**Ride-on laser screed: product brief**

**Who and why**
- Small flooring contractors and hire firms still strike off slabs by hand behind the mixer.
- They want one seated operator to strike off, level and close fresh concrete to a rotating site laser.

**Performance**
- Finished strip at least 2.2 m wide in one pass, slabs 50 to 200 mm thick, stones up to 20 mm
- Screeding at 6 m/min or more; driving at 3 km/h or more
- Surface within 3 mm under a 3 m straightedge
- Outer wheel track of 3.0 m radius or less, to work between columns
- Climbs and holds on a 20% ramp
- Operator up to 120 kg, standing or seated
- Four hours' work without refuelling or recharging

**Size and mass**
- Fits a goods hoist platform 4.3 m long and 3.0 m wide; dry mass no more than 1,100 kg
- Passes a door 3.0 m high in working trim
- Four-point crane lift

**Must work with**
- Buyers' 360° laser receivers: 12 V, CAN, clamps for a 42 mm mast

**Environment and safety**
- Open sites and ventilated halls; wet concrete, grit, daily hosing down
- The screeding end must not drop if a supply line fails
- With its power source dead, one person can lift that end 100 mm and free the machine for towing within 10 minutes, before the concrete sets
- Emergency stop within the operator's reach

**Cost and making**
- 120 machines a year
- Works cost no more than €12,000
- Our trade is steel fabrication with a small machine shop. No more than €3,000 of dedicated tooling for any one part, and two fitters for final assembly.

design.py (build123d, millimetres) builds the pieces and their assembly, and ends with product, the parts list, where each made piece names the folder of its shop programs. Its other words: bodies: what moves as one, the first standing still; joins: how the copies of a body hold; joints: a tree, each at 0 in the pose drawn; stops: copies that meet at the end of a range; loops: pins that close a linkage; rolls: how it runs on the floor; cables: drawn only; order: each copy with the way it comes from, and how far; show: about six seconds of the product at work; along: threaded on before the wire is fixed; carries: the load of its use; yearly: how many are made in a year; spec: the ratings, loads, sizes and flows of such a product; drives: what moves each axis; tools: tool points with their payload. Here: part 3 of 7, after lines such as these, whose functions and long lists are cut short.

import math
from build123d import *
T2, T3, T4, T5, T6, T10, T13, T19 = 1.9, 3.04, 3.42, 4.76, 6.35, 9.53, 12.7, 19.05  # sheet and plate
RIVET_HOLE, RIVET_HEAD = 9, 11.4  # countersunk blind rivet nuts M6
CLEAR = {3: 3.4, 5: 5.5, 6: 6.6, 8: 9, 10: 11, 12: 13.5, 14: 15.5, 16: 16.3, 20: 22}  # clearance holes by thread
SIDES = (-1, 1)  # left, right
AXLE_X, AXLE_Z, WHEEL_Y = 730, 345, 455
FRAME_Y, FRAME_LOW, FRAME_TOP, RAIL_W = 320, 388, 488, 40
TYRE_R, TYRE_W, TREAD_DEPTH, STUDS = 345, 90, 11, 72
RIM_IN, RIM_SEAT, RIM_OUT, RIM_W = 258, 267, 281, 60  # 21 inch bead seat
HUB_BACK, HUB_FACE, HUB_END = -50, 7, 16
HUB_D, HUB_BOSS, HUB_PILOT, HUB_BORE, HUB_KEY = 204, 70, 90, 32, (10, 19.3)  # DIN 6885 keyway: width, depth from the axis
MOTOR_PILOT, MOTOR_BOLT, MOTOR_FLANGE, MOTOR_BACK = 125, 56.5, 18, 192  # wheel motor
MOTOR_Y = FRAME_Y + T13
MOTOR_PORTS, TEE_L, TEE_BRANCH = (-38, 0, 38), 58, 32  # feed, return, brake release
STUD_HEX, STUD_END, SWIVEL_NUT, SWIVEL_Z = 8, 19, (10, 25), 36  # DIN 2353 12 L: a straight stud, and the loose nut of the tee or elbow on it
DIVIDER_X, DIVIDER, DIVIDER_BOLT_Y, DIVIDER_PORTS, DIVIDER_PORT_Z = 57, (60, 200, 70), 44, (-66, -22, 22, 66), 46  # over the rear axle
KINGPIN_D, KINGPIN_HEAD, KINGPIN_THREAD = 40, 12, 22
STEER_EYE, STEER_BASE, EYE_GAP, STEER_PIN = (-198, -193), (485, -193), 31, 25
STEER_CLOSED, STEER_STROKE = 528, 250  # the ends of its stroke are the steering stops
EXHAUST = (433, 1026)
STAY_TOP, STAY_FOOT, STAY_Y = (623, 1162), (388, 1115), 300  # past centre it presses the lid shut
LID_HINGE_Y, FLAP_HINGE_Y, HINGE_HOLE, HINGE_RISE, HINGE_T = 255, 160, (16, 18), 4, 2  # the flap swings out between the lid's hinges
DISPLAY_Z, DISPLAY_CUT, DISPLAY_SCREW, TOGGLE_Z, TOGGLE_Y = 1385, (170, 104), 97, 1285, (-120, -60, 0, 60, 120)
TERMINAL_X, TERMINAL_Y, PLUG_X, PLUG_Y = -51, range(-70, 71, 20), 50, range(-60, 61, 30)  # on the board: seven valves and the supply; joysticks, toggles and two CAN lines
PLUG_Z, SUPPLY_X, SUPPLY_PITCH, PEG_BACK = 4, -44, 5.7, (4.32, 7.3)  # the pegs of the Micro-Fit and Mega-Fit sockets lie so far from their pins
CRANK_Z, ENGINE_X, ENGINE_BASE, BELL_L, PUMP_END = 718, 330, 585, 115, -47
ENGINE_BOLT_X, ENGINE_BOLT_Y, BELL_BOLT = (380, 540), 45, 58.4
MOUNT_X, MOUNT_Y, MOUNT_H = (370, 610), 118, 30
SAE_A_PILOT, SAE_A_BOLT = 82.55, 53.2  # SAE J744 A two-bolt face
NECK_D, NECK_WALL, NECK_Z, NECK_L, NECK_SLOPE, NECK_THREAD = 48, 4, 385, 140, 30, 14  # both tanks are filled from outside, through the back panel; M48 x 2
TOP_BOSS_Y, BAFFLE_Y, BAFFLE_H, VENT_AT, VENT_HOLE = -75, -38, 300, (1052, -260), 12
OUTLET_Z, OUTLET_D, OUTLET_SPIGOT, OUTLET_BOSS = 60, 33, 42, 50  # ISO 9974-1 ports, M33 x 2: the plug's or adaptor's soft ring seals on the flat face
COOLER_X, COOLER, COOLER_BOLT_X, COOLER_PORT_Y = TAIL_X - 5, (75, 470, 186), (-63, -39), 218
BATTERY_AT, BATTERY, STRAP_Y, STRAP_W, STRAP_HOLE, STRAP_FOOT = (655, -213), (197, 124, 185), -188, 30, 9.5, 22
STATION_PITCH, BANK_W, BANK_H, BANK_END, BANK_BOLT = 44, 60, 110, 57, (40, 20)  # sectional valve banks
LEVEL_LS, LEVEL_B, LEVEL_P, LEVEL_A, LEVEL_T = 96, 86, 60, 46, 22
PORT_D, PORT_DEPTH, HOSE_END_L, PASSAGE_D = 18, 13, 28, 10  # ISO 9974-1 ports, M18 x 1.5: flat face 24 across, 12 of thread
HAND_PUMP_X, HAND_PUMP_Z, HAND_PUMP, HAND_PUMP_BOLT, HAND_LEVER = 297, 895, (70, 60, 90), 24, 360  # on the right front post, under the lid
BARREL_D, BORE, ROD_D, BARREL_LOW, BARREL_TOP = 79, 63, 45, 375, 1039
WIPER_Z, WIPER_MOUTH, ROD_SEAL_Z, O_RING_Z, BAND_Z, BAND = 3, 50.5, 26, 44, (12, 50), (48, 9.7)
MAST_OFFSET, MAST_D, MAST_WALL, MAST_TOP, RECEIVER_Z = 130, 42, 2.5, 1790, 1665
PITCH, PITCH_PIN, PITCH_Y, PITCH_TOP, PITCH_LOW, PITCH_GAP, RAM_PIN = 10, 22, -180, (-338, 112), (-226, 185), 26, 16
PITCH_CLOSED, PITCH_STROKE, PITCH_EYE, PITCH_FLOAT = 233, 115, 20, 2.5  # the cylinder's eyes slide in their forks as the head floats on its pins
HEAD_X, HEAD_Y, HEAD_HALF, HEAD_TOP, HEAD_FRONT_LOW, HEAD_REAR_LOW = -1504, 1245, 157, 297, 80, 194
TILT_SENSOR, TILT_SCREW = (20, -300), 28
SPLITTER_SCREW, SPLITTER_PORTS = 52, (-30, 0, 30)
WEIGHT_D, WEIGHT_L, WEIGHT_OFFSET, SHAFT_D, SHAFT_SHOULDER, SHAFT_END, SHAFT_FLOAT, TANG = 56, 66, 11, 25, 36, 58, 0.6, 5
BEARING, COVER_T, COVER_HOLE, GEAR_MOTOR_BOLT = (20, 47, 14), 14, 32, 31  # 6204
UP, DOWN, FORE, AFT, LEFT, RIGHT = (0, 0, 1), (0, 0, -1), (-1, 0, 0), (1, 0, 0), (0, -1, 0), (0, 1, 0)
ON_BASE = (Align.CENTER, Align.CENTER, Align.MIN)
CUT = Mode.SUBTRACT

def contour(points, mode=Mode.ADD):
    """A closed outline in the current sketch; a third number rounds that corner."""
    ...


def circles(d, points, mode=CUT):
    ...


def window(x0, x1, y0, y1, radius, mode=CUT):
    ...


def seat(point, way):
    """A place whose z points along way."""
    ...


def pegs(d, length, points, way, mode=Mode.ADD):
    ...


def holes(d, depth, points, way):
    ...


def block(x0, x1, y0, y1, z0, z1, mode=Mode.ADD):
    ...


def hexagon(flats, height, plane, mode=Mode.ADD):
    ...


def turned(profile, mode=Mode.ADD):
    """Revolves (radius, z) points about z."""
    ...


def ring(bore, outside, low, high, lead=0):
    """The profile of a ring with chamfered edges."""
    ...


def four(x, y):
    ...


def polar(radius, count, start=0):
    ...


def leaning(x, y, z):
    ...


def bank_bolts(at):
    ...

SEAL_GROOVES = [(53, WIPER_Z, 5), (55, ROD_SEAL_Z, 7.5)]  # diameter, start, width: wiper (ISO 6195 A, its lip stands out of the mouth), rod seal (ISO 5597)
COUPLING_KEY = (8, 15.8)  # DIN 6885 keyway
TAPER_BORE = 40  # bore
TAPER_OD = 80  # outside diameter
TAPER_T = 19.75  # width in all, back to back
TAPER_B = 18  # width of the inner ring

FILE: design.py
TAPER_CW = 16  # width of the outer ring
TAPER_RI = 1.5  # inner ring: corner radius at the back, smallest
TAPER_RO = 1.5  # outer ring: corner radius at the back, smallest
TAPER_ROLLER = 9.4  # roller diameter, middle
TAPER_N = 17  # rollers
TAPER_ANGLE = 13.856  # outer raceway from the axis
TAPER_LEAN = 11.992  # roller axis from the shaft's axis
TAPER_APEX = -131.026  # height where the cones meet
TAPER_S = 144.387  # from there to the roller's middle


def make_taper_outer_ring():
    slope = math.tan(math.radians(TAPER_ANGLE))
    with BuildPart() as ring:
        Cylinder(TAPER_OD / 2, TAPER_CW, align=(Align.CENTER, Align.CENTER, Align.MIN))
        fillet(ring.edges().filter_by(GeomType.CIRCLE).sort_by(Axis.Z)[0], TAPER_RO)
        Cone(0.04 - TAPER_APEX * slope, 0.04 + (TAPER_CW - TAPER_APEX) * slope, TAPER_CW, align=(Align.CENTER, Align.CENTER, Align.MIN), mode=Mode.SUBTRACT)
    return ring.part


def make_taper_inner_ring():
    half = math.radians(TAPER_ANGLE - TAPER_LEAN)  # the roller's own taper
    slope = math.tan(math.radians(TAPER_LEAN) - half)
    long = 0.68 * TAPER_B
    low, high = TAPER_T - 0.87 * TAPER_B, TAPER_T - 0.19 * TAPER_B  # the raceway lies between two ribs
    r_low, r_high = (low - TAPER_APEX) * slope + 0.05, (high - TAPER_APEX) * slope + 0.05
    cage = (TAPER_BORE + TAPER_OD) / 4 + 0.2 * TAPER_ROLLER
    flare = 0.41 * TAPER_B * math.tan(math.radians(TAPER_LEAN))
    with BuildPart() as ring:
        with Locations((0, 0, (low + high) / 2)):
            Cone(cage - flare, cage + flare, 0.82 * TAPER_B)
            Cone(cage - flare - 0.12 * TAPER_ROLLER, cage + flare - 0.12 * TAPER_ROLLER, 0.82 * TAPER_B, mode=Mode.SUBTRACT)
        with Locations(*[Rot(0, 0, 360 * k / TAPER_N) * Pos(0, 0, TAPER_APEX) * Rot(0, TAPER_LEAN, 0) * Pos(0, 0, TAPER_S) for k in range(TAPER_N)]):
            Cone((TAPER_S - long / 2) * math.tan(half), (TAPER_S + long / 2) * math.tan(half), long)
        with BuildSketch(Plane.XZ):
            Polygon((TAPER_BORE / 2, TAPER_T - TAPER_B), (r_low + 0.12 * TAPER_ROLLER, TAPER_T - TAPER_B), (r_low + 0.12 * TAPER_ROLLER, low), (r_low, low), (r_high, high),
                    (r_high + 0.35 * TAPER_ROLLER, high), (r_high + 0.35 * TAPER_ROLLER, TAPER_T), (TAPER_BORE / 2, TAPER_T), align=None)
        revolve(axis=Axis.Z)
        fillet(ring.edges().filter_by(GeomType.CIRCLE).group_by(Axis.Z)[-1].sort_by(SortBy.RADIUS)[0], TAPER_RI)
    return ring.part


FLANGE_BEARING_A = 148  # length of the flange
FLANGE_BEARING_W = 80  # width of the flange
FLANGE_BEARING_E = 117  # bolt spacing
FLANGE_BEARING_HOLE = 16  # bolt hole
FLANGE_BEARING_G = 14  # flange thickness
FLANGE_BEARING_HUB = 31  # height of the housing
FLANGE_BEARING_I = 18  # height of the bearing's middle
FLANGE_BEARING_BORE = 30  # shaft diameter
FLANGE_BEARING_SEAT = 62  # ball seat of the insert
FLANGE_BEARING_B = 38.1  # inner ring's length
FLANGE_BEARING_SHORT = 15.9  # inner ring from the middle to its short end
FLANGE_BEARING_BO = 19  # insert's outer ring width
FLANGE_BEARING_RIM = 39.7  # inner ring's outside
FLANGE_BEARING_GRUB = 6  # two grub screws, 120 degrees apart
FLANGE_BEARING_KEY = 3  # hexagon key for them
FLANGE_BEARING_END = 5  # grub screws from the long end


def make_flange_bearing_housing():
    with BuildPart() as housing:
        with BuildSketch():
            Circle(FLANGE_BEARING_W / 2)
            with Locations((-FLANGE_BEARING_E / 2, 0), (FLANGE_BEARING_E / 2, 0)):
                Circle((FLANGE_BEARING_A - FLANGE_BEARING_E) / 2)
            make_hull()
        extrude(amount=FLANGE_BEARING_G)
        fillet(housing.edges().group_by(Axis.Z)[-1], 1.5)
        with Locations((0, 0, FLANGE_BEARING_G)):
            Cone(FLANGE_BEARING_W / 2 - 2, 0.46 * FLANGE_BEARING_W, FLANGE_BEARING_HUB - FLANGE_BEARING_G, align=(Align.CENTER, Align.CENTER, Align.MIN))
        with Locations(Pos(0, 0, (FLANGE_BEARING_G + FLANGE_BEARING_HUB) / 2 + 1) * Rot(0, 0, -50) * Rot(0, 90, 0)):  # the grease nipple
            Cylinder(3.5, FLANGE_BEARING_W / 2 + 4, align=(Align.CENTER, Align.CENTER, Align.MIN))
            Cylinder(2.2, FLANGE_BEARING_W / 2 + 8, align=(Align.CENTER, Align.CENTER, Align.MIN))
        with Locations((0, 0, FLANGE_BEARING_I)):
            Sphere(FLANGE_BEARING_SEAT / 2 + 0.05, mode=Mode.SUBTRACT)  # the insert swivels in this seat
        with Locations((0, 0, FLANGE_BEARING_I / 2)):
            Box(FLANGE_BEARING_SEAT + 0.1, FLANGE_BEARING_BO + 0.6, FLANGE_BEARING_I, mode=Mode.SUBTRACT)  # the insert goes in here, turned on edge
        Cylinder(0.43 * FLANGE_BEARING_W, 0.7 * FLANGE_BEARING_G, mode=Mode.SUBTRACT)  # the back is hollow
        with Locations((-FLANGE_BEARING_E / 2, 0), (FLANGE_BEARING_E / 2, 0)):
            Cylinder(FLANGE_BEARING_HOLE / 2, 3 * FLANGE_BEARING_G, mode=Mode.SUBTRACT)
    return housing.part


def make_flange_bearing_outer_ring():
    with BuildPart() as ring:
        Sphere(FLANGE_BEARING_SEAT / 2)
        Cylinder(FLANGE_BEARING_SEAT, FLANGE_BEARING_BO, mode=Mode.INTERSECT)
        Cylinder(FLANGE_BEARING_RIM / 2 + 0.05, FLANGE_BEARING_BO, mode=Mode.SUBTRACT)
        with Locations((0, 0, -FLANGE_BEARING_BO / 2), (0, 0, FLANGE_BEARING_BO / 2)):
            Cylinder(0.2 * FLANGE_BEARING_RIM + 0.3 * FLANGE_BEARING_SEAT, 2.4, mode=Mode.SUBTRACT)  # the seals lie a little deep
    return Pos(0, 0, FLANGE_BEARING_I) * ring.part


def make_flange_bearing_inner_ring():
    with BuildPart() as ring:
        Cylinder(FLANGE_BEARING_RIM / 2, FLANGE_BEARING_B, align=(Align.CENTER, Align.CENTER, Align.MIN))
        chamfer(ring.edges().filter_by(GeomType.CIRCLE), 0.6)
        Cylinder(FLANGE_BEARING_BORE / 2, 3 * FLANGE_BEARING_B, mode=Mode.SUBTRACT)
        for turn in (-100, 20):
            side = Pos(0, 0, FLANGE_BEARING_B - FLANGE_BEARING_END) * Rot(0, 0, turn) * Pos(FLANGE_BEARING_RIM / 2, 0, 0) * Rot(0, 90, 0)
            with Locations(side):
                Cylinder(FLANGE_BEARING_GRUB / 2, 1.6, mode=Mode.SUBTRACT)  # a grub screw, just under the surface
            with BuildSketch(Plane(side)):
                RegularPolygon(FLANGE_BEARING_KEY / math.sqrt(3), 6)
            extrude(amount=-3, mode=Mode.SUBTRACT)
    return Pos(0, 0, FLANGE_BEARING_I - FLANGE_BEARING_SHORT) * ring.part


SHAFT_SEAL_D = 60  # shaft diameter
SHAFT_SEAL_OD = 80  # outer diameter, of the housing's bore
SHAFT_SEAL_W = 8  # width
SHAFT_SEAL_DUST = 0  # dust lips: 0 for type A, 1 for type AS


def make_shaft_seal_seal():
    r, h, w = SHAFT_SEAL_D / 2, (SHAFT_SEAL_OD - SHAFT_SEAL_D) / 2, SHAFT_SEAL_W  # h is the room between shaft and housing
    ring = [(0.93, 0), (1, 0.1), (1, 0.9), (0.93, 1), (0.76, 1), (0.72, 0.95), (0.72, 0.28)]
    # the lip touches the shaft at 0.72 of the width: steep (45 deg) on the oil side, shallow (25 deg) on the air side
    lip = [(0.3, 0.28), (0.25, 0.42), (0.3, 0.56), (0.3, 0.76), (0.36, 0.8), (0.36, 0.88), (0.3, 0.95), (0.23, 0.95), (0, 0.72), (0.205, 0.28), (0.22, 0)]
    with BuildPart() as seal:
        with BuildSketch(Plane.XZ):
            with BuildLine():
                Polyline(*[(r + a * h, b * w) for a, b in ring], *[(r + a * w, b * w) for a, b in lip], close=True)
            make_face()
            with Locations((r + 0.34 * w, 0.66 * w)):
                Circle(0.07 * w)  # the garter spring, in its groove, a little to the air side of the edge
            if SHAFT_SEAL_DUST:
                with BuildLine():
                    Polyline(*[(r + a * w, b * w) for a, b in [(0.25, 0.02), (0.25, 0.2), (0, 0.1), (0, 0.04)]], close=True)
                make_face()
        revolve(axis=Axis.Z)
    return seal.part


GREASE_NIPPLE_D = 6  # thread, major diameter
GREASE_NIPPLE_DEEP = 5.5  # length of the thread
GREASE_NIPPLE_AF = 7  # hexagon, across flats
GREASE_NIPPLE_BODY = 3  # height of the hexagon
GREASE_NIPPLE_ANGLE = 0  # the head's lean from the thread's axis
GREASE_NIPPLE_Z = 3  # height at which the head's axis leaves the thread's
GREASE_NIPPLE_OUT = 0  # along the head's axis to its foot
GREASE_NIPPLE_HEAD = 6.5  # diameter of the head's bead, which the coupler grips


def make_grease_nipple_nipple():
    lean = math.radians(GREASE_NIPPLE_ANGLE)
    along = (math.sin(lean), 0, math.cos(lean))
    with BuildPart() as nipple:
        Cylinder(GREASE_NIPPLE_D / 2, GREASE_NIPPLE_DEEP, align=(Align.CENTER, Align.CENTER, Align.MAX))
        chamfer(nipple.edges().group_by(Axis.Z)[0], 0.6)
        with BuildSketch():
            RegularPolygon(GREASE_NIPPLE_AF / 2, 6, major_radius=False, rotation=30)  # a flat faces +x
        extrude(amount=GREASE_NIPPLE_BODY)
        with BuildSketch(Plane(origin=(0, 0, GREASE_NIPPLE_Z), x_dir=(along[2], 0, -along[0]), z_dir=(0, -1, 0))):  # half the head
            f = GREASE_NIPPLE_OUT
            Polygon((0, 0), (3, 0), (3, f), (2.45, f + 1.4), (2.45, f + 2.8), (GREASE_NIPPLE_HEAD / 2, f + 3.8), (GREASE_NIPPLE_HEAD / 2, f + 4.9), (1.6, f + 7.5), (0, f + 7.5), align=None)
        revolve(axis=Axis((0, 0, GREASE_NIPPLE_Z), along))
        with Locations(Plane(origin=(0, 0, GREASE_NIPPLE_Z), x_dir=(along[2], 0, -along[0]), z_dir=along).offset(GREASE_NIPPLE_OUT + 7.5)):
            Cylinder(1, 1, mode=Mode.SUBTRACT)
            with Locations((0, 0, -0.9)):
                Sphere(0.9)  # the ball that closes it
        with Locations((0, 0, -GREASE_NIPPLE_DEEP)):
            Cylinder(1.25, GREASE_NIPPLE_DEEP + GREASE_NIPPLE_Z, align=(Align.CENTER, Align.CENTER, Align.MIN), mode=Mode.SUBTRACT)
    return nipple.part


WELD_STUD_M = 8  # thread, major diameter
WELD_STUD_PITCH = 1.25  # thread pitch
WELD_STUD_L = 20  # length from the sheet, flange included
WELD_STUD_FLANGE = 9  # flange diameter
WELD_STUD_H = 1  # flange thickness, 0.7 to 1.4


def make_weld_stud_stud():
    up = (Align.CENTER, Align.CENTER, Align.MIN)
    with BuildPart() as stud:
        Cylinder(WELD_STUD_FLANGE / 2, WELD_STUD_H, align=up)
        chamfer(stud.edges().group_by(Axis.Z)[-1], 0.25 * WELD_STUD_H)
        Cylinder(WELD_STUD_M / 2 - 0.33 * WELD_STUD_PITCH, 2, align=up)  # plain neck, where the rolled thread runs out
        with Locations((0, 0, 2)):
            Cylinder(WELD_STUD_M / 2, WELD_STUD_L - 2, align=up)  # the thread, at its major diameter
        chamfer(stud.edges().group_by(Axis.Z)[-1], 0.6 * WELD_STUD_PITCH)
    return stud.part


EXTERNAL_CIRCLIP_T = 1.5  # ring thickness
EXTERNAL_CIRCLIP_LUG = 5  # height of the lugs, across the ring
EXTERNAL_CIRCLIP_B = 3.5  # ring's width opposite the gap
EXTERNAL_CIRCLIP_HOLE = 2  # plier holes
EXTERNAL_CIRCLIP_WIDE = 4  # width of a lug, along the ring
EXTERNAL_CIRCLIP_GROOVE = 28.6  # groove diameter
EXTERNAL_CIRCLIP_GAP = 4.2  # gap between the lugs, fitted


def make_external_circlip_ring():
    inner = EXTERNAL_CIRCLIP_GROOVE / 2  # it sits on the groove's floor
    across = EXTERNAL_CIRCLIP_GAP / 2 + EXTERNAL_CIRCLIP_WIDE / 2  # from the middle to a plier hole
    with BuildPart() as ring:
        with BuildSketch() as flat:
            with Locations((0, 0.2 * EXTERNAL_CIRCLIP_B)):
                Circle(inner + 0.8 * EXTERNAL_CIRCLIP_B)  # off centre: the ring thins towards its lugs
            with Locations((-across, -0.6 * inner), (across, -0.6 * inner)):
                Rectangle(EXTERNAL_CIRCLIP_WIDE, inner + EXTERNAL_CIRCLIP_LUG, align=(Align.CENTER, Align.MAX))
            Circle(inner + EXTERNAL_CIRCLIP_LUG, mode=Mode.INTERSECT)
            Circle(inner, mode=Mode.SUBTRACT)
            Rectangle(EXTERNAL_CIRCLIP_GAP, inner + 2 * EXTERNAL_CIRCLIP_LUG, align=(Align.CENTER, Align.MAX), mode=Mode.SUBTRACT)
            fillet(flat.vertices(), 0.15 * EXTERNAL_CIRCLIP_B)
            down = math.sqrt((inner + EXTERNAL_CIRCLIP_LUG - EXTERNAL_CIRCLIP_HOLE) ** 2 - across**2)
            with Locations((-across, -down), (across, -down)):
                Circle(EXTERNAL_CIRCLIP_HOLE / 2, mode=Mode.SUBTRACT)  # for the pliers
        extrude(amount=EXTERNAL_CIRCLIP_T)
    return ring.part


ROD_SEAL_ID = 45  # rod diameter

ROD_SEAL_OD = 55  # groove diameter
ROD_SEAL_H = 7  # height of the seal
ROD_SEAL_LIP = 0.7  # how far each free lip stands into rod and groove


def make_rod_seal_seal():
    r, w = ROD_SEAL_ID / 2, (ROD_SEAL_OD - ROD_SEAL_ID) / 2
    m = r + w / 2
    with BuildPart() as seal:
        with BuildSketch(Plane.XZ):
            with BuildLine():  # heel, outer lip, the open U, inner lip; the flanks stand back behind the lips
                Polyline((m, 0.55 * ROD_SEAL_H), (m - 0.2 * w, ROD_SEAL_H), (r + 0.12 * w, ROD_SEAL_H), (r - ROD_SEAL_LIP, 0.82 * ROD_SEAL_H), (r - 0.05 * w, 0.4 * ROD_SEAL_H), (r + 0.02 * w, 0.06 * ROD_SEAL_H), (r + 0.07 * w, 0),
                         (r + 0.93 * w, 0), (r + 0.98 * w, 0.06 * ROD_SEAL_H), (r + 1.05 * w, 0.4 * ROD_SEAL_H), (r + w + ROD_SEAL_LIP, 0.82 * ROD_SEAL_H), (r + 0.88 * w, ROD_SEAL_H), (m + 0.2 * w, ROD_SEAL_H), (m, 0.55 * ROD_SEAL_H))
            make_face()
            fillet(vertices().sort_by(lambda v: abs(v.X - m) + abs(v.Z - 0.55 * ROD_SEAL_H))[0], 0.1 * w)
        revolve(axis=Axis.Z)
    return seal.part


GAS_SPRING_EYES_L = 385  # length extended, between the eyes' middles
GAS_SPRING_EYES_STROKE = 150  # stroke
GAS_SPRING_EYES_ROD = 8  # rod diameter
GAS_SPRING_EYES_TUBE = 18  # tube diameter
GAS_SPRING_EYES_BODY = 192  # tube length
GAS_SPRING_EYES_PIN = 8.1  # hole in the eye
GAS_SPRING_EYES_EYE = 16  # eye's outer diameter
GAS_SPRING_EYES_T = 10  # eye's thickness
GAS_SPRING_EYES_END = 20  # eye's middle to its shoulder


def gas_spring_eyes_helper(x, way):
    with BuildPart() as eye:  # a flat eye at x, its neck pointing along way
        Cylinder(GAS_SPRING_EYES_EYE / 2, GAS_SPRING_EYES_T)
        with Locations((way * (GAS_SPRING_EYES_END - 3) / 2, 0, 0)):
            Box(GAS_SPRING_EYES_END - 3, 0.8 * GAS_SPRING_EYES_EYE, GAS_SPRING_EYES_T)
        with Locations(Location((way * (GAS_SPRING_EYES_END - 1.5), 0, 0), (0, 90, 0))):
            Cylinder(0.45 * GAS_SPRING_EYES_EYE, 3)  # the round shoulder
        Cylinder(GAS_SPRING_EYES_PIN / 2, GAS_SPRING_EYES_T, mode=Mode.SUBTRACT)
    return eye.part.moved(Location((x, 0, 0)))


def make_gas_spring_eyes_tube():
    with BuildPart() as tube:
        with Locations(Location((GAS_SPRING_EYES_END, 0, 0), (0, 90, 0))):
            Cylinder(GAS_SPRING_EYES_TUBE / 2, GAS_SPRING_EYES_BODY, align=(Align.CENTER, Align.CENTER, Align.MIN))
        fillet(tube.faces().sort_by(Axis.X)[0].edges(), 0.2 * GAS_SPRING_EYES_TUBE)
        fillet(tube.faces().sort_by(Axis.X)[-1].edges(), 0.1 * GAS_SPRING_EYES_TUBE)
        with Locations(Location((GAS_SPRING_EYES_END + GAS_SPRING_EYES_BODY - 0.6 * GAS_SPRING_EYES_TUBE, 0, 0), (0, 90, 0))):
            Torus(GAS_SPRING_EYES_TUBE / 2 + 0.6, 1.2, mode=Mode.SUBTRACT)  # the groove rolled in to hold the rod's guide
        with Locations(Location((GAS_SPRING_EYES_END + GAS_SPRING_EYES_BODY, 0, 0), (0, 90, 0))):
            Cylinder(GAS_SPRING_EYES_ROD / 2 + 0.1, GAS_SPRING_EYES_BODY - 6, align=(Align.CENTER, Align.CENTER, Align.MAX), mode=Mode.SUBTRACT)
        add(gas_spring_eyes_helper(0, 1))
    return tube.part


def make_gas_spring_eyes_rod():
    with BuildPart() as rod:
        with Locations(Location((GAS_SPRING_EYES_L - GAS_SPRING_EYES_END, 0, 0), (0, 90, 0))):
            Cylinder(GAS_SPRING_EYES_ROD / 2, GAS_SPRING_EYES_L - 2 * GAS_SPRING_EYES_END - 8 - GAS_SPRING_EYES_STROKE, align=(Align.CENTER, Align.CENTER, Align.MAX))  # its inner end stops short of the tube's end when pushed in
        add(gas_spring_eyes_helper(GAS_SPRING_EYES_L, -1))
    return rod.part


# Bought: fasteners
HEX = {3: (5.5, 2), 5: (8, 3.5), 6: (10, 4), 8: (13, 5.3), 10: (16, 6.4), 12: (18, 7.5), 14: (21, 8.8), 16: (24, 10), 20: (30, 12.5)}  # flats, head height
NUT_H = {5: (4.7, 6.2), 6: (5.2, 7), 8: (6.8, 9.2), 10: (8.4, 11.4), 12: (10.8, 14.4), 14: (12.8, 17), 16: (14.8, 19.6)}
WASHER = {10: (10.5, 20, 2), 12: (13, 24, 2.5), 16: (17, 30, 3)}


def shank(d, length):
    turned([(0, -length), (d / 2 - 0.6, -length), (d / 2, 0.6 - length), (d / 2, 0), (0, 0)])


def hex_bolt(d, length):
    with BuildPart() as bolt:
        shank(d, length)
        hexagon(*HEX[d], Plane.XY)
    return bolt.part


def cap_screw(d, length):
    head, key = {6: (10, 5), 10: (16, 8), 12: (18, 10)}[d]
    with BuildPart() as screw:
        shank(d, length)
        turned([(0, 0), (head / 2, 0), (head / 2, 0.9 * d), (head / 2 - 0.1 * d, d), (0, d)])
        hexagon(key, 0.55 * d, Plane.XY.offset(0.45 * d), CUT)
    return screw.part


def button_screw(d, length):
    head, high, key = {3: (5.7, 1.65, 2), 5: (9.5, 2.75, 3), 6: (10.5, 3.3, 4)}[d]
    with BuildPart() as screw:
        shank(d, length)
        turned([(0, 0), (head / 2, 0), (head / 2, 0.2 * high), (0.4 * head, 0.65 * high), (0.24 * head, high), (0, high)])
        hexagon(key, 0.6 * high, Plane.XY.offset(0.4 * high), CUT)
    return screw.part


def set_screw(d, length):
    with BuildPart() as screw:
        shank(d, length)
        hexagon(d / 2, -0.45 * d, Plane.XY, CUT)
    return screw.part


def lock_nut(d):
    with BuildPart() as nut:
        hexagon(HEX[d][0], NUT_H[d][0], Plane.XY)
        Cylinder(0.46 * HEX[d][0], NUT_H[d][1], align=ON_BASE)
        Cylinder(d / 2, NUT_H[d][1], align=ON_BASE, mode=CUT)
    return nut.part


def sleeve(bore, outside, length):
    with BuildPart() as part:
        turned(ring(bore, outside, 0, length))
    return part.part


def panel_nut(d, flats, high):
    with BuildPart() as nut:
        hexagon(flats, high, Plane.XY)
        Cylinder(d / 2, high, align=ON_BASE, mode=CUT)
    return nut.part


def washer(d):
    return sleeve(*WASHER[d])


def make_rivet_nut():  # drawn before its neck is folded out
    with BuildPart() as nut:
        turned([(3, -14), (RIVET_HOLE / 2 - 0.4, -14), (RIVET_HOLE / 2, -13.6), (RIVET_HOLE / 2, (RIVET_HOLE - RIVET_HEAD) / 2), (RIVET_HEAD / 2, 0), (3.6, 0), (3.6, -7.5), (3, -7.5)])
    return nut.part


def make_stay_screw():
    with BuildPart() as screw:
        shank(6, 11)
        turned([(0, 0), (3.99, 0), (3.99, 10.2), (6.5, 10.2), (6.5, 15.7), (0, 15.7)])
        hexagon(4, 3.3, Plane.XY.offset(12.4), CUT)
    return screw.part


def grommet(size, sheet):
    """Lines a window: a flange on top of the sheet, a bead under it."""
    w, h, r = size
    with BuildPart() as liner:
        for grow, low, high in ((5, 0, 2), (0, -sheet, 0), (0.8, -sheet - 2, -sheet)):
            with BuildSketch(Plane.XY.offset(low)) as band:
                RectangleRounded(w + 2 * grow, h + 2 * grow, r + grow)
                RectangleRounded(w - 4, h - 4, r - 2, mode=CUT)
            extrude(band.sketch, high - low)
    return liner.part


def make_vent_grommet():
    r = VENT_HOLE / 2
    with BuildPart() as liner:
        turned([(4.1, 2), (r + 3, 2), (r + 3, 0), (r, 0), (r, -T3), (r + 0.8, -T3), (r, -T3 - 2), (4.1, -T3 - 2)])
    return liner.part


def make_kingpin_nut():
    with BuildPart() as nut:
        turned([(KINGPIN_D / 2, 0), (25, 0), (29, 2), (29, 10), (25, 11), (25, 14), (KINGPIN_D / 2, 14)])
        with PolarLocations(29, 4):
            Box(5, 6, 28, mode=CUT)
    return nut.part


def make_hinge_leaf(side):
    """One leaf of a butt hinge 60 x 50; the pin lies along y and belongs to the fixed leaf."""
    with BuildPart() as leaf:
        block(*sorted((side * (HINGE_RISE + 0.3), side * 25)), -30, 30, 0, HINGE_T)
        for y0, y1 in [(-30, -15), (15, 30)] if side > 0 else [(-14.8, 14.8)]:
            pegs(2 * HINGE_RISE - 0.2, y1 - y0, [(0, y0, HINGE_RISE)], RIGHT)
            block(*sorted((side * 1.5, side * 5)), y0, y1, 0.2, HINGE_T)
        pegs(4 if side > 0 else 4.1, 60, [(0, -30, HINGE_RISE)], RIGHT, Mode.ADD if side > 0 else CUT)
        holes(CLEAR[5], HINGE_T, [(side * HINGE_HOLE[0], s * HINGE_HOLE[1], 0) for s in SIDES], UP)
    return leaf.part


def make_mount_plate():
    with BuildPart() as plate:
        shank(10, 28)
        Cylinder(25, 2.5, align=ON_BASE)
    return plate.part


def make_mount_rubber():
    with BuildPart() as rubber:
        turned([(0, 2.5), (25, 2.5), (23, 6), (23, MOUNT_H - 6), (25, MOUNT_H - 2.5), (0, MOUNT_H - 2.5)])
    return rubber.part


# Bought: wheels' tyres and motors
def make_tyre():  # moulded 2% under the bead seat
    root, half = TYRE_R - TREAD_DEPTH, TYRE_W / 2
    side = [(RIM_SEAT - 5.5, 24), (RIM_SEAT, 24), (RIM_OUT, 26), (RIM_OUT + 1, 33), (298, half - 2), (314, half), (TYRE_R - 7, half), (TYRE_R - 2, 24), (root - 2, 24), (root - 1, 14), (TYRE_R, 14)]
    with BuildPart() as tyre:
        turned([(r, -w) for r, w in side] + side[::-1])
        with PolarLocations(root + 10, STUDS, 180 / STUDS):
            Box(20, 12, 36, mode=CUT)
        with Locations((0, 0, -35), (0, 0, 35)):
            with PolarLocations(root + 6, STUDS):
                Box(24, 12, 30, mode=CUT)
    return tyre.part


def port(point, way, length=26):
    """A hose end on a bought unit: adaptor and swivel nut."""
    hexagon(22, 8, Plane(point, z_dir=way))
    pegs(17, length, [point], way)
    hexagon(22, 12, Plane(point, z_dir=way).offset(length - 12))


MOTOR_NOSE = WHEEL_Y - MOTOR_Y + HUB_BACK - 6


def make_wheel_motor():
    with BuildPart() as motor:
        with BuildSketch():
            RectangleRounded(146, 146, 16)
            circles(CLEAR[12], four(MOTOR_BOLT, MOTOR_BOLT))
        extrude(amount=MOTOR_FLANGE)
        turned([(0, -MOTOR_BACK), (54, -MOTOR_BACK), (58, 4 - MOTOR_BACK), (58, -130), (54, -130), (54, -70), (58, -70), (58, -12), (MOTOR_PILOT / 2, -12), (MOTOR_PILOT / 2, 0),
                (54, MOTOR_FLANGE), (46, MOTOR_NOSE), (0, MOTOR_NOSE)])
        holes(40.1, 120, [(0, 0, MOTOR_NOSE)], DOWN)
        holes(PORT_D, 12, [(x, 0, -MOTOR_BACK) for x in MOTOR_PORTS], UP)
    return motor.part


def make_wheel_motor_shaft():
    with BuildPart() as shaft:
        turned([(0, HUB_BACK - 125.8), (20, HUB_BACK - 125.8), (20, HUB_BACK), (HUB_BORE / 2 - 0.01, HUB_BACK), (HUB_BORE / 2 - 0.01, HUB_END - 3), (HUB_BORE / 2 - 1, HUB_END - 2), (0, HUB_END - 2)])
        block(0, HUB_KEY[1] - 0.3, 0.02 - HUB_KEY[0] / 2, HUB_KEY[0] / 2 - 0.02, HUB_BACK + 6, HUB_END - 10)  # key 10 x 8 x 50
        holes(12, 28, [(0, 0, HUB_END - 2)], DOWN)
    return shaft.part


def make_flow_divider():  # four gear sections on one shaft
    deep, long, high = DIVIDER
    with BuildPart() as divider:
        Box(deep - 4, long, high - 2, align=ON_BASE)
        with Locations(*[(0, y, 0) for y in DIVIDER_PORTS]):
            Box(deep, 40, high, align=ON_BASE)
        for y in DIVIDER_PORTS:
            port((-deep / 2, y, DIVIDER_PORT_Z), FORE, 22)
        port((0, DIVIDER_PORTS[-1], high), UP, 22)
        for y in DIVIDER_PORTS[:-1]:
            hexagon(17, 12, Plane((0, y, high)))  # cornering and towing valves
        holes(8, 18, [(0, s * DIVIDER_BOLT_Y, 0) for s in SIDES], UP)
    return divider.part


# Bought: cylinders with eye ends; the base pin lies along z, the rod points to +x
def eye(x, way, pin_d, play, width, outside, neck):
    pegs(outside, width, [(x, 0, -width / 2)], UP)
    block(*sorted((x, x + way * neck)), -0.35 * outside, 0.35 * outside, -width / 2, width / 2)
    holes(pin_d + play, width, [(x, 0, -width / 2)], UP)


STEER_RAM = dict(bore=50, rod=30, pin_d=STEER_PIN, play=0.1, width=EYE_GAP - 1, closed=STEER_CLOSED, stroke=STEER_STROKE, neck=42, piston=40, nose=64)
PITCH_RAM = dict(bore=25, rod=16, pin_d=RAM_PIN, play=0.02, width=PITCH_EYE, closed=PITCH_CLOSED, stroke=PITCH_STROKE, neck=30, piston=20, nose=40)


def ram_ports(ram, ports):
    return [seat(Vector(x, 0, 0) + Vector(way) * (ram["bore"] / 2 + 14), way) for x, way in ports]


def ram_barrel(bore, rod, pin_d, play, width, closed, stroke, neck, piston, nose, ports):
    front = closed - nose
    with BuildPart() as barrel:
        pegs(bore + 10, front - neck, [(neck, 0, 0)], AFT)
        eye(0, 1, pin_d, play, width, 2 * pin_d, neck)
        for x, way in ports:
            pegs(26, bore / 2 + 14, [(x, 0, 0)], way)
            holes(PORT_D, 12, [Vector(x, 0, 0) + Vector(way) * (bore / 2 + 2)], way)
        holes(bore, stroke + piston, [(neck + 10, 0, 0)], AFT)
        holes(rod + 0.1, front - neck - 10, [(neck + 10, 0, 0)], AFT)
    return barrel.part


def ram_rod(bore, rod, pin_d, play, width, closed, stroke, neck, piston, nose, drawn):
    tail = drawn - closed + neck + 10
    with BuildPart() as ram:
        pegs(bore - 0.1, piston, [(tail, 0, 0)], AFT)
        pegs(rod, drawn - tail - 0.8 * pin_d, [(tail, 0, 0)], AFT)
        eye(drawn, -1, pin_d, play, width, 2 * pin_d, 0.8 * pin_d)
    return ram.part


STEER_PORTS, PITCH_PORTS = [(70, UP), (110, UP)], [(52, RIGHT), (178, RIGHT)]
STEER_DRAWN = math.dist(STEER_EYE, STEER_BASE)
PITCH_FOOT, PITCH_HEAD = Vector(HEAD_X + PITCH_LOW[0], PITCH_Y, PITCH_LOW[1]), Vector(leaning(PITCH_TOP[0], PITCH_Y, PITCH_TOP[1]))
PITCH_DRAWN, PITCH_WAY = (PITCH_HEAD - PITCH_FOOT).length, (PITCH_HEAD - PITCH_FOOT).normalized()
STAY_EYES = [Vector(x, STAY_Y - T4 / 2 - 5.1, z) for x, z in (STAY_TOP, STAY_FOOT)]
STAY_DRAWN, STAY_WAY = (STAY_EYES[1] - STAY_EYES[0]).length, (STAY_EYES[1] - STAY_EYES[0]).normalized()


# Bought: engine and pump; the crank lies along x, x = 0 is the engine's output face
STARTER_STUD, EARTH_STUD, ENGINE_PLUG, FUEL_SPIGOT = (200, -170, 20), (60, -122, -20), (215, 122, 30), (345, -120, 120)
CABLE_STOPS = [(345, y, 165) for y in (-35, -70)]  # at the governor's lever and the choke's


def bank(s):
    return Plane((130, 0, 0), x_dir=AFT, z_dir=(0, s, 1))


def make_engine():
    base = ENGINE_BASE - CRANK_Z
    with BuildPart() as engine:
        with BuildSketch(Plane.YZ):
            contour([(-78, base), (78, base), (125, -70, 40), (125, 60, 40), (60, 125, 30), (-60, 125, 30), (-125, 60, 40), (-125, -70, 40)])
        extrude(amount=250)
        for levels, size, high in [([110], 96, 120), (range(140, 221, 16), 132, 5), ([228], 120, 26), ([254], 92, 22)]:  # cylinders, fins, heads, rocker covers
            with BuildSketch(*[bank(s).offset(z) for s in SIDES for z in levels]):
                RectangleRounded(size + 20, size, 22)
            extrude(amount=high)
        pegs(76, 130, [(110, -135, 20)], AFT)  # starter
        pegs(8, 16, [STARTER_STUD, EARTH_STUD], LEFT)
        pegs(20, 24, [ENGINE_PLUG], RIGHT)  # ignition, starter relay and charging
        pegs(70, 70, [(110, 115, -10)], RIGHT)  # oil filter
        holes(28.7, 160, [(0, 0, 0)], AFT)
        holes(10, 22, [(0, y, z) for y, z in four(BELL_BOLT, BELL_BOLT)], AFT)
        holes(10, 24, [(x - ENGINE_X, s * ENGINE_BOLT_Y, base) for x in ENGINE_BOLT_X for s in SIDES], UP)
    return engine.part


def make_engine_cowl():
    with BuildPart() as cowl:
        with BuildSketch(Plane.YZ.offset(250)):
            contour([(-90, -125, 40), (90, -125, 40), (150, -20, 80), (190, 120, 40), (100, 205, 40), (-100, 205, 40), (-190, 120, 40), (-150, -20, 80)])
        extrude(amount=95)
        pegs(210, 22, [(345, 0, 0)], AFT)  # fan screen
        pegs(8, 20, [FUEL_SPIGOT], AFT)
        pegs(11, 20, CABLE_STOPS, AFT)
        with BuildSketch(Plane.XY.offset(205)):
            window(195, 350, -100, 100, 40, Mode.ADD)  # air cleaner
        extrude(amount=95)
        fillet(cowl.edges().group_by(Axis.Z)[-1], 18)
    return cowl.part


def make_silencer():
    x, z = EXHAUST[0] - ENGINE_X, EXHAUST[1] - CRANK_Z
    with BuildPart() as silencer:
        pegs(130, 400, [(x, -200, z)], RIGHT)
        fillet(silencer.edges().filter_by(GeomType.CIRCLE), 12)
        pegs(48, FRAME_Y + 18, [(x, 0, z)], LEFT)
        holes(43, 130, [(x, -FRAME_Y - 18, z)], RIGHT)
        pegs(36, z - 125, [(x, s * 20, 125) for s in SIDES], UP)  # headers
    return silencer.part


def make_crankshaft():
    with BuildPart() as crank:
        pegs(28.575, 229.8, [(-70, 0, 0)], AFT)
        block(-66, -26, -3.15, 3.15, 0, 17)  # key
    return crank.part


COUPLING_SCREWS = [(-45, 28.575), (-92, 15.875)]  # place, shaft


def make_pump_coupling():
    with BuildPart() as coupling:
        pegs(66, 84, [(-22, 0, 0)], FORE)
        holes(28.6, 48, [(-22, 0, 0)], FORE)
        block(-70, -22, -3.18, 3.18, 0, 17.2, CUT)
        holes(15.9, 30, [(-106, 0, 0)], AFT)
        block(-106, -76, -2, 2, 0, 9.8, CUT)
        holes(8, 26, [(x, 33, 0) for x, _ in COUPLING_SCREWS], LEFT)
    return coupling.part


def make_bell_housing():
    with BuildPart() as bell:
        for d, x, length in [(200, 0, 12), (110, 0, BELL_L), (134, 18 - BELL_L, 18)]:
            pegs(d, length, [(x, 0, 0)], FORE)
        holes(SAE_A_PILOT, BELL_L, [(0, 0, 0)], FORE)
        holes(14, 70, [(COUPLING_SCREWS[1][0], 0, 0)], RIGHT)  # the coupling's screw is reached here
        holes(CLEAR[10], 12, [(0, y, z) for y, z in four(BELL_BOLT, BELL_BOLT)], FORE)
        holes(10, 18, [(-BELL_L, s * SAE_A_BOLT, 0) for s in SIDES], AFT)
    return bell.part


def oval_flange(plane, thickness):
    """An SAE A two-bolt flange with its pilot."""
    edge = [(-68, -11, 12), (0, -58, 48), (68, -11, 12), (68, 11, 12), (0, 58, 48), (-68, 11, 12)]
    with BuildSketch(plane) as face:
        contour(edge)
        circles(CLEAR[10], polar(SAE_A_BOLT, 2))
    extrude(face.sketch, thickness)
    pegs(SAE_A_PILOT - 0.05, 6, [plane.origin], -plane.z_dir)


PUMP_TIP, PUMP_BODY, PUMP_INLET, PUMP_OUTLETS = PUMP_END - ENGINE_X, -205, (-228, 40, -10), (-240, -290)
PUMP_TAIL = (-228, 40, 22)  # the hand pump draws from the inlet here


def make_pump():
    with BuildPart() as pump:
        oval_flange(Plane((-BELL_L, 0, 0), x_dir=RIGHT, z_dir=FORE), 12)
        pegs(76, -PUMP_BODY - BELL_L - 12, [(-BELL_L - 12, 0, 0)], FORE)  # outrigger bearing
        with BuildSketch(Plane.YZ.offset(PUMP_BODY)):
            RectangleRounded(80, 88, 12)
        extrude(amount=PUMP_TIP + 22 - PUMP_BODY)
        with BuildSketch(Plane.YZ.offset(PUMP_TIP + 22)):
            RectangleRounded(84, 92, 12)  # end cover
        extrude(amount=-15)
        for y, z in four(28, 32):
            hexagon(14, 7, Plane((PUMP_TIP + 7, y, z), z_dir=FORE))
        holes(15.95, 70, [(6 - BELL_L, 0, 0)], FORE)
        pegs(34, 14, [PUMP_INLET], RIGHT)
        pegs(14, 18, [PUMP_TAIL], RIGHT)
        for x in PUMP_OUTLETS:
            port((x, 0, 44), UP)
    return pump.part


def make_pump_shaft():
    with BuildPart() as shaft:
        pegs(15.875, 100.8, [(-78, 0, 0)], FORE)
        block(-104, -82, -1.98, 1.98, 0, 9.6)  # key
    return shaft.part


BATTERY_POSTS = [(-70, -30), (70, -30)]  # plus, minus


def make_battery():
    with BuildPart() as battery:
        Box(*BATTERY, align=ON_BASE)
        fillet(battery.edges().filter_by(Axis.Z), 6)
        chamfer(battery.edges().group_by(Axis.Z)[-1] + battery.edges().group_by(Axis.Z)[0], 3)
        pegs(16, 18, [(x, y, BATTERY[2]) for x, y in BATTERY_POSTS], UP)
    return battery.part


def battery_clamp(fused):
    with BuildPart() as clamp:
        pegs(26, 14, [(0, 0, 0)], UP)
        block(-7, 7, 0, 30, 0, 14)
        if fused:
            block(-11, 11, 16, 38, 14, 30)
        holes(16, 14, [(0, 0, 0)], UP)
    return clamp.part


def filler_cap(dipstick):
    with BuildPart() as cap:
        turned([(0, 0), (NECK_D / 2, 0), (NECK_D / 2, 2 - NECK_THREAD), (31, 2 - NECK_THREAD), (31, 6), (27, 10), (0, 10)])
        if dipstick:
            pegs(5, dipstick, [(0, 0, 0)], DOWN)
    return cap.part


def tank_thread():
    shank(OUTLET_D, 16)
    hexagon(41, 10, Plane.XY)


FILTER_PORT, FILTER_SEAT, STRAINER_L, COCK_L, VENT_TAIL = (0, -36, 48), (-42, 0, 48), 45, 36, (28, 0, 20)
FILTER_STUD = 14  # thread over the boss: it leaves two turns in which to aim the head, before the lock nut is drawn down


def make_return_filter():  # its head stays on the tank; the element spins off forward, under the open lid
    with BuildPart() as head:
        shank(OUTLET_D, 16)
        pegs(OUTLET_D, FILTER_STUD, [(0, 0, 0)], UP)
        block(FILTER_SEAT[0], 36, FILTER_PORT[1], 36, FILTER_STUD, 86)
        pegs(20, 14, [FILTER_SEAT], FORE)
        port(FILTER_PORT, LEFT, 30)
        pegs(25, 340, [(0, 0, 0)], DOWN)  # drop pipe, to below the oil's level
    return head.part


def make_filter_element():
    with BuildPart() as can:
        turned([(10, 0), (44, 0), (47, 3), (47, 135), (38, 145), (0, 145), (0, 16), (10, 16)])
    return can.part


def make_vent_valve():
    with BuildPart() as valve:
        tank_thread()
        pegs(26, 18, [(0, 0, 10)], UP)
        pegs(8, VENT_TAIL[0], [(0, 0, VENT_TAIL[2])], AFT)
    return valve.part


def make_suction_strainer():
    with BuildPart() as strainer:
        tank_thread()
        pegs(29, 166, [(0, 0, 0)], DOWN)
        pegs(36, STRAINER_L - 10, [(0, 0, 10)], UP)  # hose tail with its clip
    return strainer.part


def make_fuel_cock():
    with BuildPart() as cock:
        tank_thread()
        pegs(20, COCK_L - 10, [(0, 0, 10)], UP)
        block(-4, 4, -26, 26, 19, 27)  # lever
    return cock.part


def make_tank_plug():
    with BuildPart() as plug:
        tank_thread()
    return plug.part


COOLER_PORTS = [(-COOLER[0], s * COOLER_PORT_Y, z) for s, z in ((1, -150), (1, -105), (-1, -150))]  # two in, one out
COOLER_PLUG, COOLER_BOLTS = (-COOLER[0], -COOLER_PORT_Y, -50), [(x, s * COOLER_PORT_Y, 0) for x in COOLER_BOLT_X for s in SIDES]


def make_oil_cooler():  # it hangs under the top deck
    deep, wide, high = COOLER
    with BuildPart() as cooler:
        block(-45, 0, -200, 200, -high, -2)
        for s in SIDES:
            block(-deep, 0, *sorted((s * 200, s * wide / 2)), -high, 0)
        fans = [(-45, s * 98, -94) for s in SIDES]
        pegs(176, 35, fans, FORE)
        pegs(80, 50, fans, FORE)
        for point in COOLER_PORTS:
            port(point, FORE)
        pegs(18, 20, [COOLER_PLUG], FORE)
        holes(8, 16, COOLER_BOLTS, DOWN)
    return cooler.part


# Bought: valves and fittings
VALVE_PLUG, BRAKE_BLOCK, BRAKE_LEVELS = (0, 32, 58), 44, (92, 56, 20)  # travel lines A and B, brake release
TOW_PORT = (15, -(BANK_W + BRAKE_BLOCK) / 2, BANK_H)  # from the hand pump to the brake's second shuttle
LOCK_BODY, LOCK_PORT = (52, 16, 32, 48), (-35, 17)  # up, down, half width, depth


def stations(count):
    return [(k - (count - 1) / 2) * STATION_PITCH for k in range(count)]


def bank_half(count):
    return stations(count)[-1] + BANK_END


def valve_sections(count, ported, ends, guarded):
    """Sections between two end plates on tie rods, each with two coils. ends: where pump, tank and load signal are joined; guarded: the sections with shock valves."""
    half, plate = bank_half(count), BANK_END - STATION_PITCH / 2
    Box(2 * half, BANK_W - 2, BANK_H - 1, align=ON_BASE)
    for s in SIDES:
        block(*sorted((s * half, s * (half - plate + 0.5))), -BANK_W / 2, BANK_W / 2, 0, BANK_H)
        for y, z in ((-21, 41), (21, 41), (21, 78)):
            hexagon(13, 7, Plane((s * half, y, z), z_dir=(s, 0, 0)))
    for k, x in enumerate(stations(count)):
        block(x - STATION_PITCH / 2 + 0.5, x + STATION_PITCH / 2 - 0.5, -BANK_W / 2, BANK_W / 2, 0, BANK_H)
        pegs(16, 116, [(x, 0, BANK_H)], UP)
        pegs(38, 46, [(x, 0, BANK_H + z) for z in (11, 59)], UP)  # coils
        block(x - 10, x + 10, 0, VALVE_PLUG[1], BANK_H + VALVE_PLUG[2] - 14, BANK_H + VALVE_PLUG[2] + 14)  # keyed plug
        for z in (LEVEL_A, LEVEL_B) if k < ported else ():
            port((x, -BANK_W / 2, z), LEFT, HOSE_END_L)
        for z in (LEVEL_A, LEVEL_B) if k in guarded else ():
            hexagon(19, 16, Plane((x, BANK_W / 2, z), z_dir=RIGHT))
    for s, z in zip(ends, (LEVEL_P, LEVEL_T, LEVEL_LS)):
        port((s * half, 0, z), (s, 0, 0), HOSE_END_L)
    holes(8, 16, [(x, y, 0) for x, y in bank_bolts((0, 0))], UP)


BANK_ENDS = [(-1, 1, -1), (1, 1, 1)]


def make_travel_valve_bank():
    half, y = bank_half(2), -(BANK_W + BRAKE_BLOCK) / 2
    with BuildPart() as valves:
        valve_sections(2, 1, BANK_ENDS[0], [0])
        for side in SIDES:
            hexagon(24, 30, Plane((17 - half, side * 15, BANK_H)))  # bypass compensator, relief valve
        block(2, half, y - BRAKE_BLOCK / 2, -BANK_W / 2, 4, BANK_H)  # counterbalance block with the brake's shuttles, on the travel section
        for x in (41, 66):
            hexagon(19, 26, Plane((x, y, BANK_H)))
        port(TOW_PORT, UP, HOSE_END_L)
        port((-half, 0, LEVEL_T), FORE, HOSE_END_L)  # from the hand pump, through a check valve, to the pressure gallery
        for z in BRAKE_LEVELS:
            port((half, y, z), AFT, HOSE_END_L)
    return valves.part


def make_head_valve_bank():
    with BuildPart() as valves:
        valve_sections(5, 5, BANK_ENDS[1], [3, 4])
        pegs(20, 14, [(x, 0, BANK_H + 116) for x in stations(5)[:2]], UP)  # the lifts' manual overrides
    return valves.part


HAND_PUMP_INLET, HAND_PUMP_OUTLETS = (-16, -HAND_PUMP[1], -24), [(s * 18, -HAND_PUMP[1] / 2, -HAND_PUMP[2] / 2) for s in SIDES]  # lifts, brakes


def make_hand_pump():  # y = 0 is its mounting face
    long, deep, high = HAND_PUMP
    with BuildPart() as pump:
        block(-long / 2, long / 2, -deep, 0, -high / 2, high / 2)
        pegs(20, 40, [(0, -deep + 16, high / 2)], UP)  # plunger
        block(-11, 11, -22, -8, high / 2, high / 2 + 52)  # the lever's link
        pegs(16, HAND_LEVER, [(0, -10, high / 2 + 40)], LEFT)
        pegs(26, 110, [(0, 90 - HAND_LEVER, high / 2 + 40)], LEFT)  # grip
        pegs(30, 12, [(10, -deep, 18)], LEFT)  # selector
        block(6, 14, -deep - 26, -deep - 12, -6, 42)
        port(HAND_PUMP_INLET, LEFT)
        for point in HAND_PUMP_OUTLETS:
            port(point, DOWN)
        holes(8, 16, [(s * HAND_PUMP_BOLT, 0, 0) for s in SIDES], LEFT)
    return pump.part


def make_lock_valve():  # its banjo bolt screws into the column's lower port, so no hose holds up the head
    up, down, half, deep = LOCK_BODY
    with BuildPart() as valve:
        shank(PORT_D, 11)
        block(-up, down, -half, half, 0, deep)
        hexagon(24, 9, Plane.XY.offset(deep))
        port((-up, 0, SWIVEL_Z), FORE, 22)
        for s in SIDES:
            port((LOCK_PORT[0], s * LOCK_PORT[1], deep), UP)
            hexagon(22, 10, Plane((-18, s * half, deep / 2), z_dir=(0, s, 0)))
    return valve.part


def make_hose_stud():  # it is screwed in alone
    with BuildPart() as stud:
        shank(PORT_D, 11)
        hexagon(22, STUD_HEX, Plane.XY)
        pegs(PORT_D, STUD_END, [(0, 0, 0)], UP)
        holes(PASSAGE_D, STUD_END + 11, [(0, 0, -11)], UP)
    return stud.part


def swivel(top):
    """The loose nut and the stem of a fitting that is aimed first, and then drawn down on its stud."""
    low, high = SWIVEL_NUT
    hexagon(22, high - low, Plane.XY.offset(low))
    pegs(17, top - high, [(0, 0, high)], UP)
    holes(PORT_D, STUD_END - low, [(0, 0, low)], UP)


def make_hose_tee():
    with BuildPart() as tee:
        swivel(TEE_L)
        hexagon(22, 10, Plane.XY.offset(TEE_L - 10))
        pegs(15, TEE_BRANCH - 12, [(0, 0, SWIVEL_Z)], AFT)
        pegs(22, 12, [(TEE_BRANCH - 12, 0, SWIVEL_Z)], AFT)
        holes(PASSAGE_D, TEE_L, [(0, 0, 0)], UP)
        holes(PASSAGE_D - 1, TEE_BRANCH, [(0, 0, SWIVEL_Z)], AFT)
    return tee.part


def make_hose_end():
    with BuildPart() as end:
        shank(PORT_D, 11)
        port((0, 0, 0), UP, HOSE_END_L)
        holes(PASSAGE_D, HOSE_END_L + 11, [(0, 0, -11)], UP)
    return end.part


def make_elbow():
    with BuildPart() as elbow:
        swivel(SWIVEL_Z + 10)
        pegs(16, 28, [(0, 0, SWIVEL_Z)], AFT)
        holes(PASSAGE_D, SWIVEL_Z + 6, [(0, 0, 0)], UP)
        holes(PASSAGE_D - 1, 28, [(0, 0, SWIVEL_Z)], AFT)
    return elbow.part


def make_wiper():
    d, _, width = SEAL_GROOVES[0]
    with BuildPart() as wiper:
        turned([(ROD_D / 2, -4), (ROD_D / 2 + 0.8, -4), (WIPER_MOUTH / 2 - 0.3, 0), (d / 2, 0), (d / 2, width), (ROD_D / 2, width)])
    return wiper.part


def make_guide_band():
    with BuildPart() as band:
        turned(ring(ROD_D + 0.06, BAND[0], 0.05, BAND[1] - 0.05))
        block(-1.5, 1.5, 0, BAND[0], 0, BAND[1], CUT)
    return band.part


def o_ring(bore, groove, thick):
    with BuildPart() as cord:
        Torus((bore + groove) / 4, thick / 2)
    return cord.part


# Bought: the head's motors; z points away from the mounting face
AUGER_PORT = (15, 50, 72)
AUGER_PORTS = [(s * AUGER_PORT[0], *AUGER_PORT[1:]) for s in SIDES]


def make_auger_motor():
    with BuildPart() as motor:
        oval_flange(Plane.XY, 14)
        turned([(0, 0), (40, 0), (40, 92), (45, 94), (45, 146), (42, 150), (20, 150), (20, 154), (9, 154), (9, 151), (0, 151)])
        block(-31, 31, 0, AUGER_PORT[1], 48, 96)
        pegs(9, 3, [(x, y, 150) for x, y in polar(32, 7)], UP)
        holes(25.1, 86, [(0, 0, -6)], UP)
        holes(PORT_D, 12, AUGER_PORTS, LEFT)
    return motor.part


def make_auger_motor_shaft():
    with BuildPart() as shaft:
        turned([(0, -55), (11.5, -55), (12.49, -54), (12.49, 79.8), (0, 79.8)])
        block(0, COUPLING_KEY[1] - 0.3, 0.02 - COUPLING_KEY[0] / 2, COUPLING_KEY[0] / 2 - 0.02, -50, -16)  # key 8 x 7
    return shaft.part


def make_auger_hose_end():
    with BuildPart() as end:
        shank(PORT_D, 11)
        port((0, 0, 0), UP, 40)
        pegs(19, 60, [(0, 0, 40)], UP)
    return end.part


def make_exciter_motor():
    with BuildPart() as motor:
        with BuildSketch():
            SlotOverall(2 * GEAR_MOTOR_BOLT + 14, 50)
            circles(CLEAR[6], polar(GEAR_MOTOR_BOLT, 2))
        extrude(amount=8)
        with BuildSketch():
            RectangleRounded(48, 60, 8)
        extrude(amount=84)
        pegs(COVER_HOLE - 0.05, 4, [(0, 0, 0)], DOWN)
        holes(18.1, 44, [(0, 0, -4)], UP)
        for z in (30, 62):
            port((0, 30, z), RIGHT)
    return motor.part


def make_exciter_motor_shaft():
    with BuildPart() as shaft:
        pegs(18, 45.7, [(0, 0, -5.9)], UP)
        block(-8.5, 8.5, -TANG / 2, TANG / 2, -12.8, -5.9)
    return shaft.part


def exciter_bearing(outer):
    bore, outside, width = BEARING
    gap = 0.05 * outer
    race = [(14.3 + gap, 0), (14.3 + gap, 3.5 - gap), (20 + gap, 3.5 - gap), (20 + gap, width - 3.5 + gap), (14.3 + gap, width - 3.5 + gap), (14.3 + gap, width)]
    with BuildPart() as part:
        turned(race + [((outside if outer else bore) / 2, z) for z in (width, 0)])
    return part.part


def make_blanking_cap():
    with BuildPart() as cap:
        turned([(0, -8), (COVER_HOLE / 2, -8), (COVER_HOLE / 2, 0), (19, 0), (19, 2), (0, 2)])
    return cap.part


# Bought: sensors, controls and seat
RECEIVER_X, RECEIVER_LOW, RECEIVER_TOP, CLAMP_Z = -80, -125, 132, 8


def make_receiver():
    with BuildPart() as case:
        pegs(88, 24, [(RECEIVER_X, 0, RECEIVER_LOW), (RECEIVER_X, 0, RECEIVER_TOP - 24)], UP)
        chamfer(case.edges().filter_by(GeomType.CIRCLE).sort_by(Axis.Z)[::3], 8)
        pegs(22, 22, [(RECEIVER_X, 0, RECEIVER_LOW)], DOWN)  # plug
        block(-46, -23, -26, 26, RECEIVER_LOW + 4, RECEIVER_TOP - 8)
        with BuildSketch(Plane.XY.offset(CLAMP_Z - 40)):
            window(-30, 62, -15, 36, 6, Mode.ADD)  # clamp
            Circle(MAST_D / 2, mode=CUT)
        extrude(amount=80)
        for y0, y1 in ((-15, -8), (14, 36)):
            block(26, 54, y0, y1, CLAMP_Z - 30, CLAMP_Z + 30, CUT)  # recesses between its ribs
        holes(80, RECEIVER_TOP - RECEIVER_LOW - 48, [(RECEIVER_X, 0, RECEIVER_LOW + 24)], UP)
        holes(8, 44, [(62, 0, CLAMP_Z)], FORE)
    return case.part


def make_receiver_window():
    with BuildPart() as glass:
        pegs(80, RECEIVER_TOP - RECEIVER_LOW - 48, [(RECEIVER_X, 0, RECEIVER_LOW + 24)], UP)
    return glass.part


def make_clamp_knob():
    with BuildPart() as knob:
        shank(8, 50)
        pegs(16, 14, [(0, 0, 0)], UP)
        with BuildSketch(Plane.XY.offset(13)):
            Circle(22)
            circles(16, polar(24, 6))
        extrude(amount=13)
    return knob.part


def make_mast_plug():
    with BuildPart() as plug:
        turned([(0, -14), (MAST_D / 2 - MAST_WALL + 0.5, -14), (MAST_D / 2 - MAST_WALL + 0.5, 0), (MAST_D / 2, 0), (MAST_D / 2 - 2, 4), (0, 4)])
    return plug.part


def make_tilt_sensor():
    with BuildPart() as sensor:
        block(-22, 22, -TILT_SCREW - 8, TILT_SCREW + 8, 0, 5)
        block(-22, 22, -20, 20, 0, 34)
        pegs(14, 22, [(22, 0, 22)], AFT)
        holes(CLEAR[5], 5, [(0, s * TILT_SCREW, 0) for s in SIDES], UP)
    return sensor.part


def make_can_splitter():
    with BuildPart() as box:
        block(-20, 20, -SPLITTER_SCREW - 8, SPLITTER_SCREW + 8, 0, 5)
        block(-20, 20, -44, 44, 0, 30)
        pegs(15, 22, [(0, y, 30) for y in SPLITTER_PORTS], UP)
        pegs(15, 22, [(20, 0, 18)], AFT)
        holes(CLEAR[5], 5, [(0, s * SPLITTER_SCREW, 0) for s in SIDES], UP)
    return box.part


# The leads' ways through the case's entry frames: wall, y, height over the board, diameter
SUPPLY_PINS = [(TERMINAL_Y[-1] + s * SUPPLY_PITCH / 2, PLUG_Z + k * SUPPLY_PITCH) for k in (0, 1) for s in SIDES]

TOGGLE_PINS = [y / 15 for y in TOGGLE_Y]
CASE_ENTRIES = ([(-1, y, PLUG_Z, 6) for y in TERMINAL_Y[:-1]] + [(-1, y, z, 4.2) for y, z in SUPPLY_PINS] + [(1, y, PLUG_Z, 3.5) for y in [*PLUG_Y[::4], *TOGGLE_PINS]]
                + [(1, y, PLUG_Z, 6) for y in PLUG_Y[1::2]])
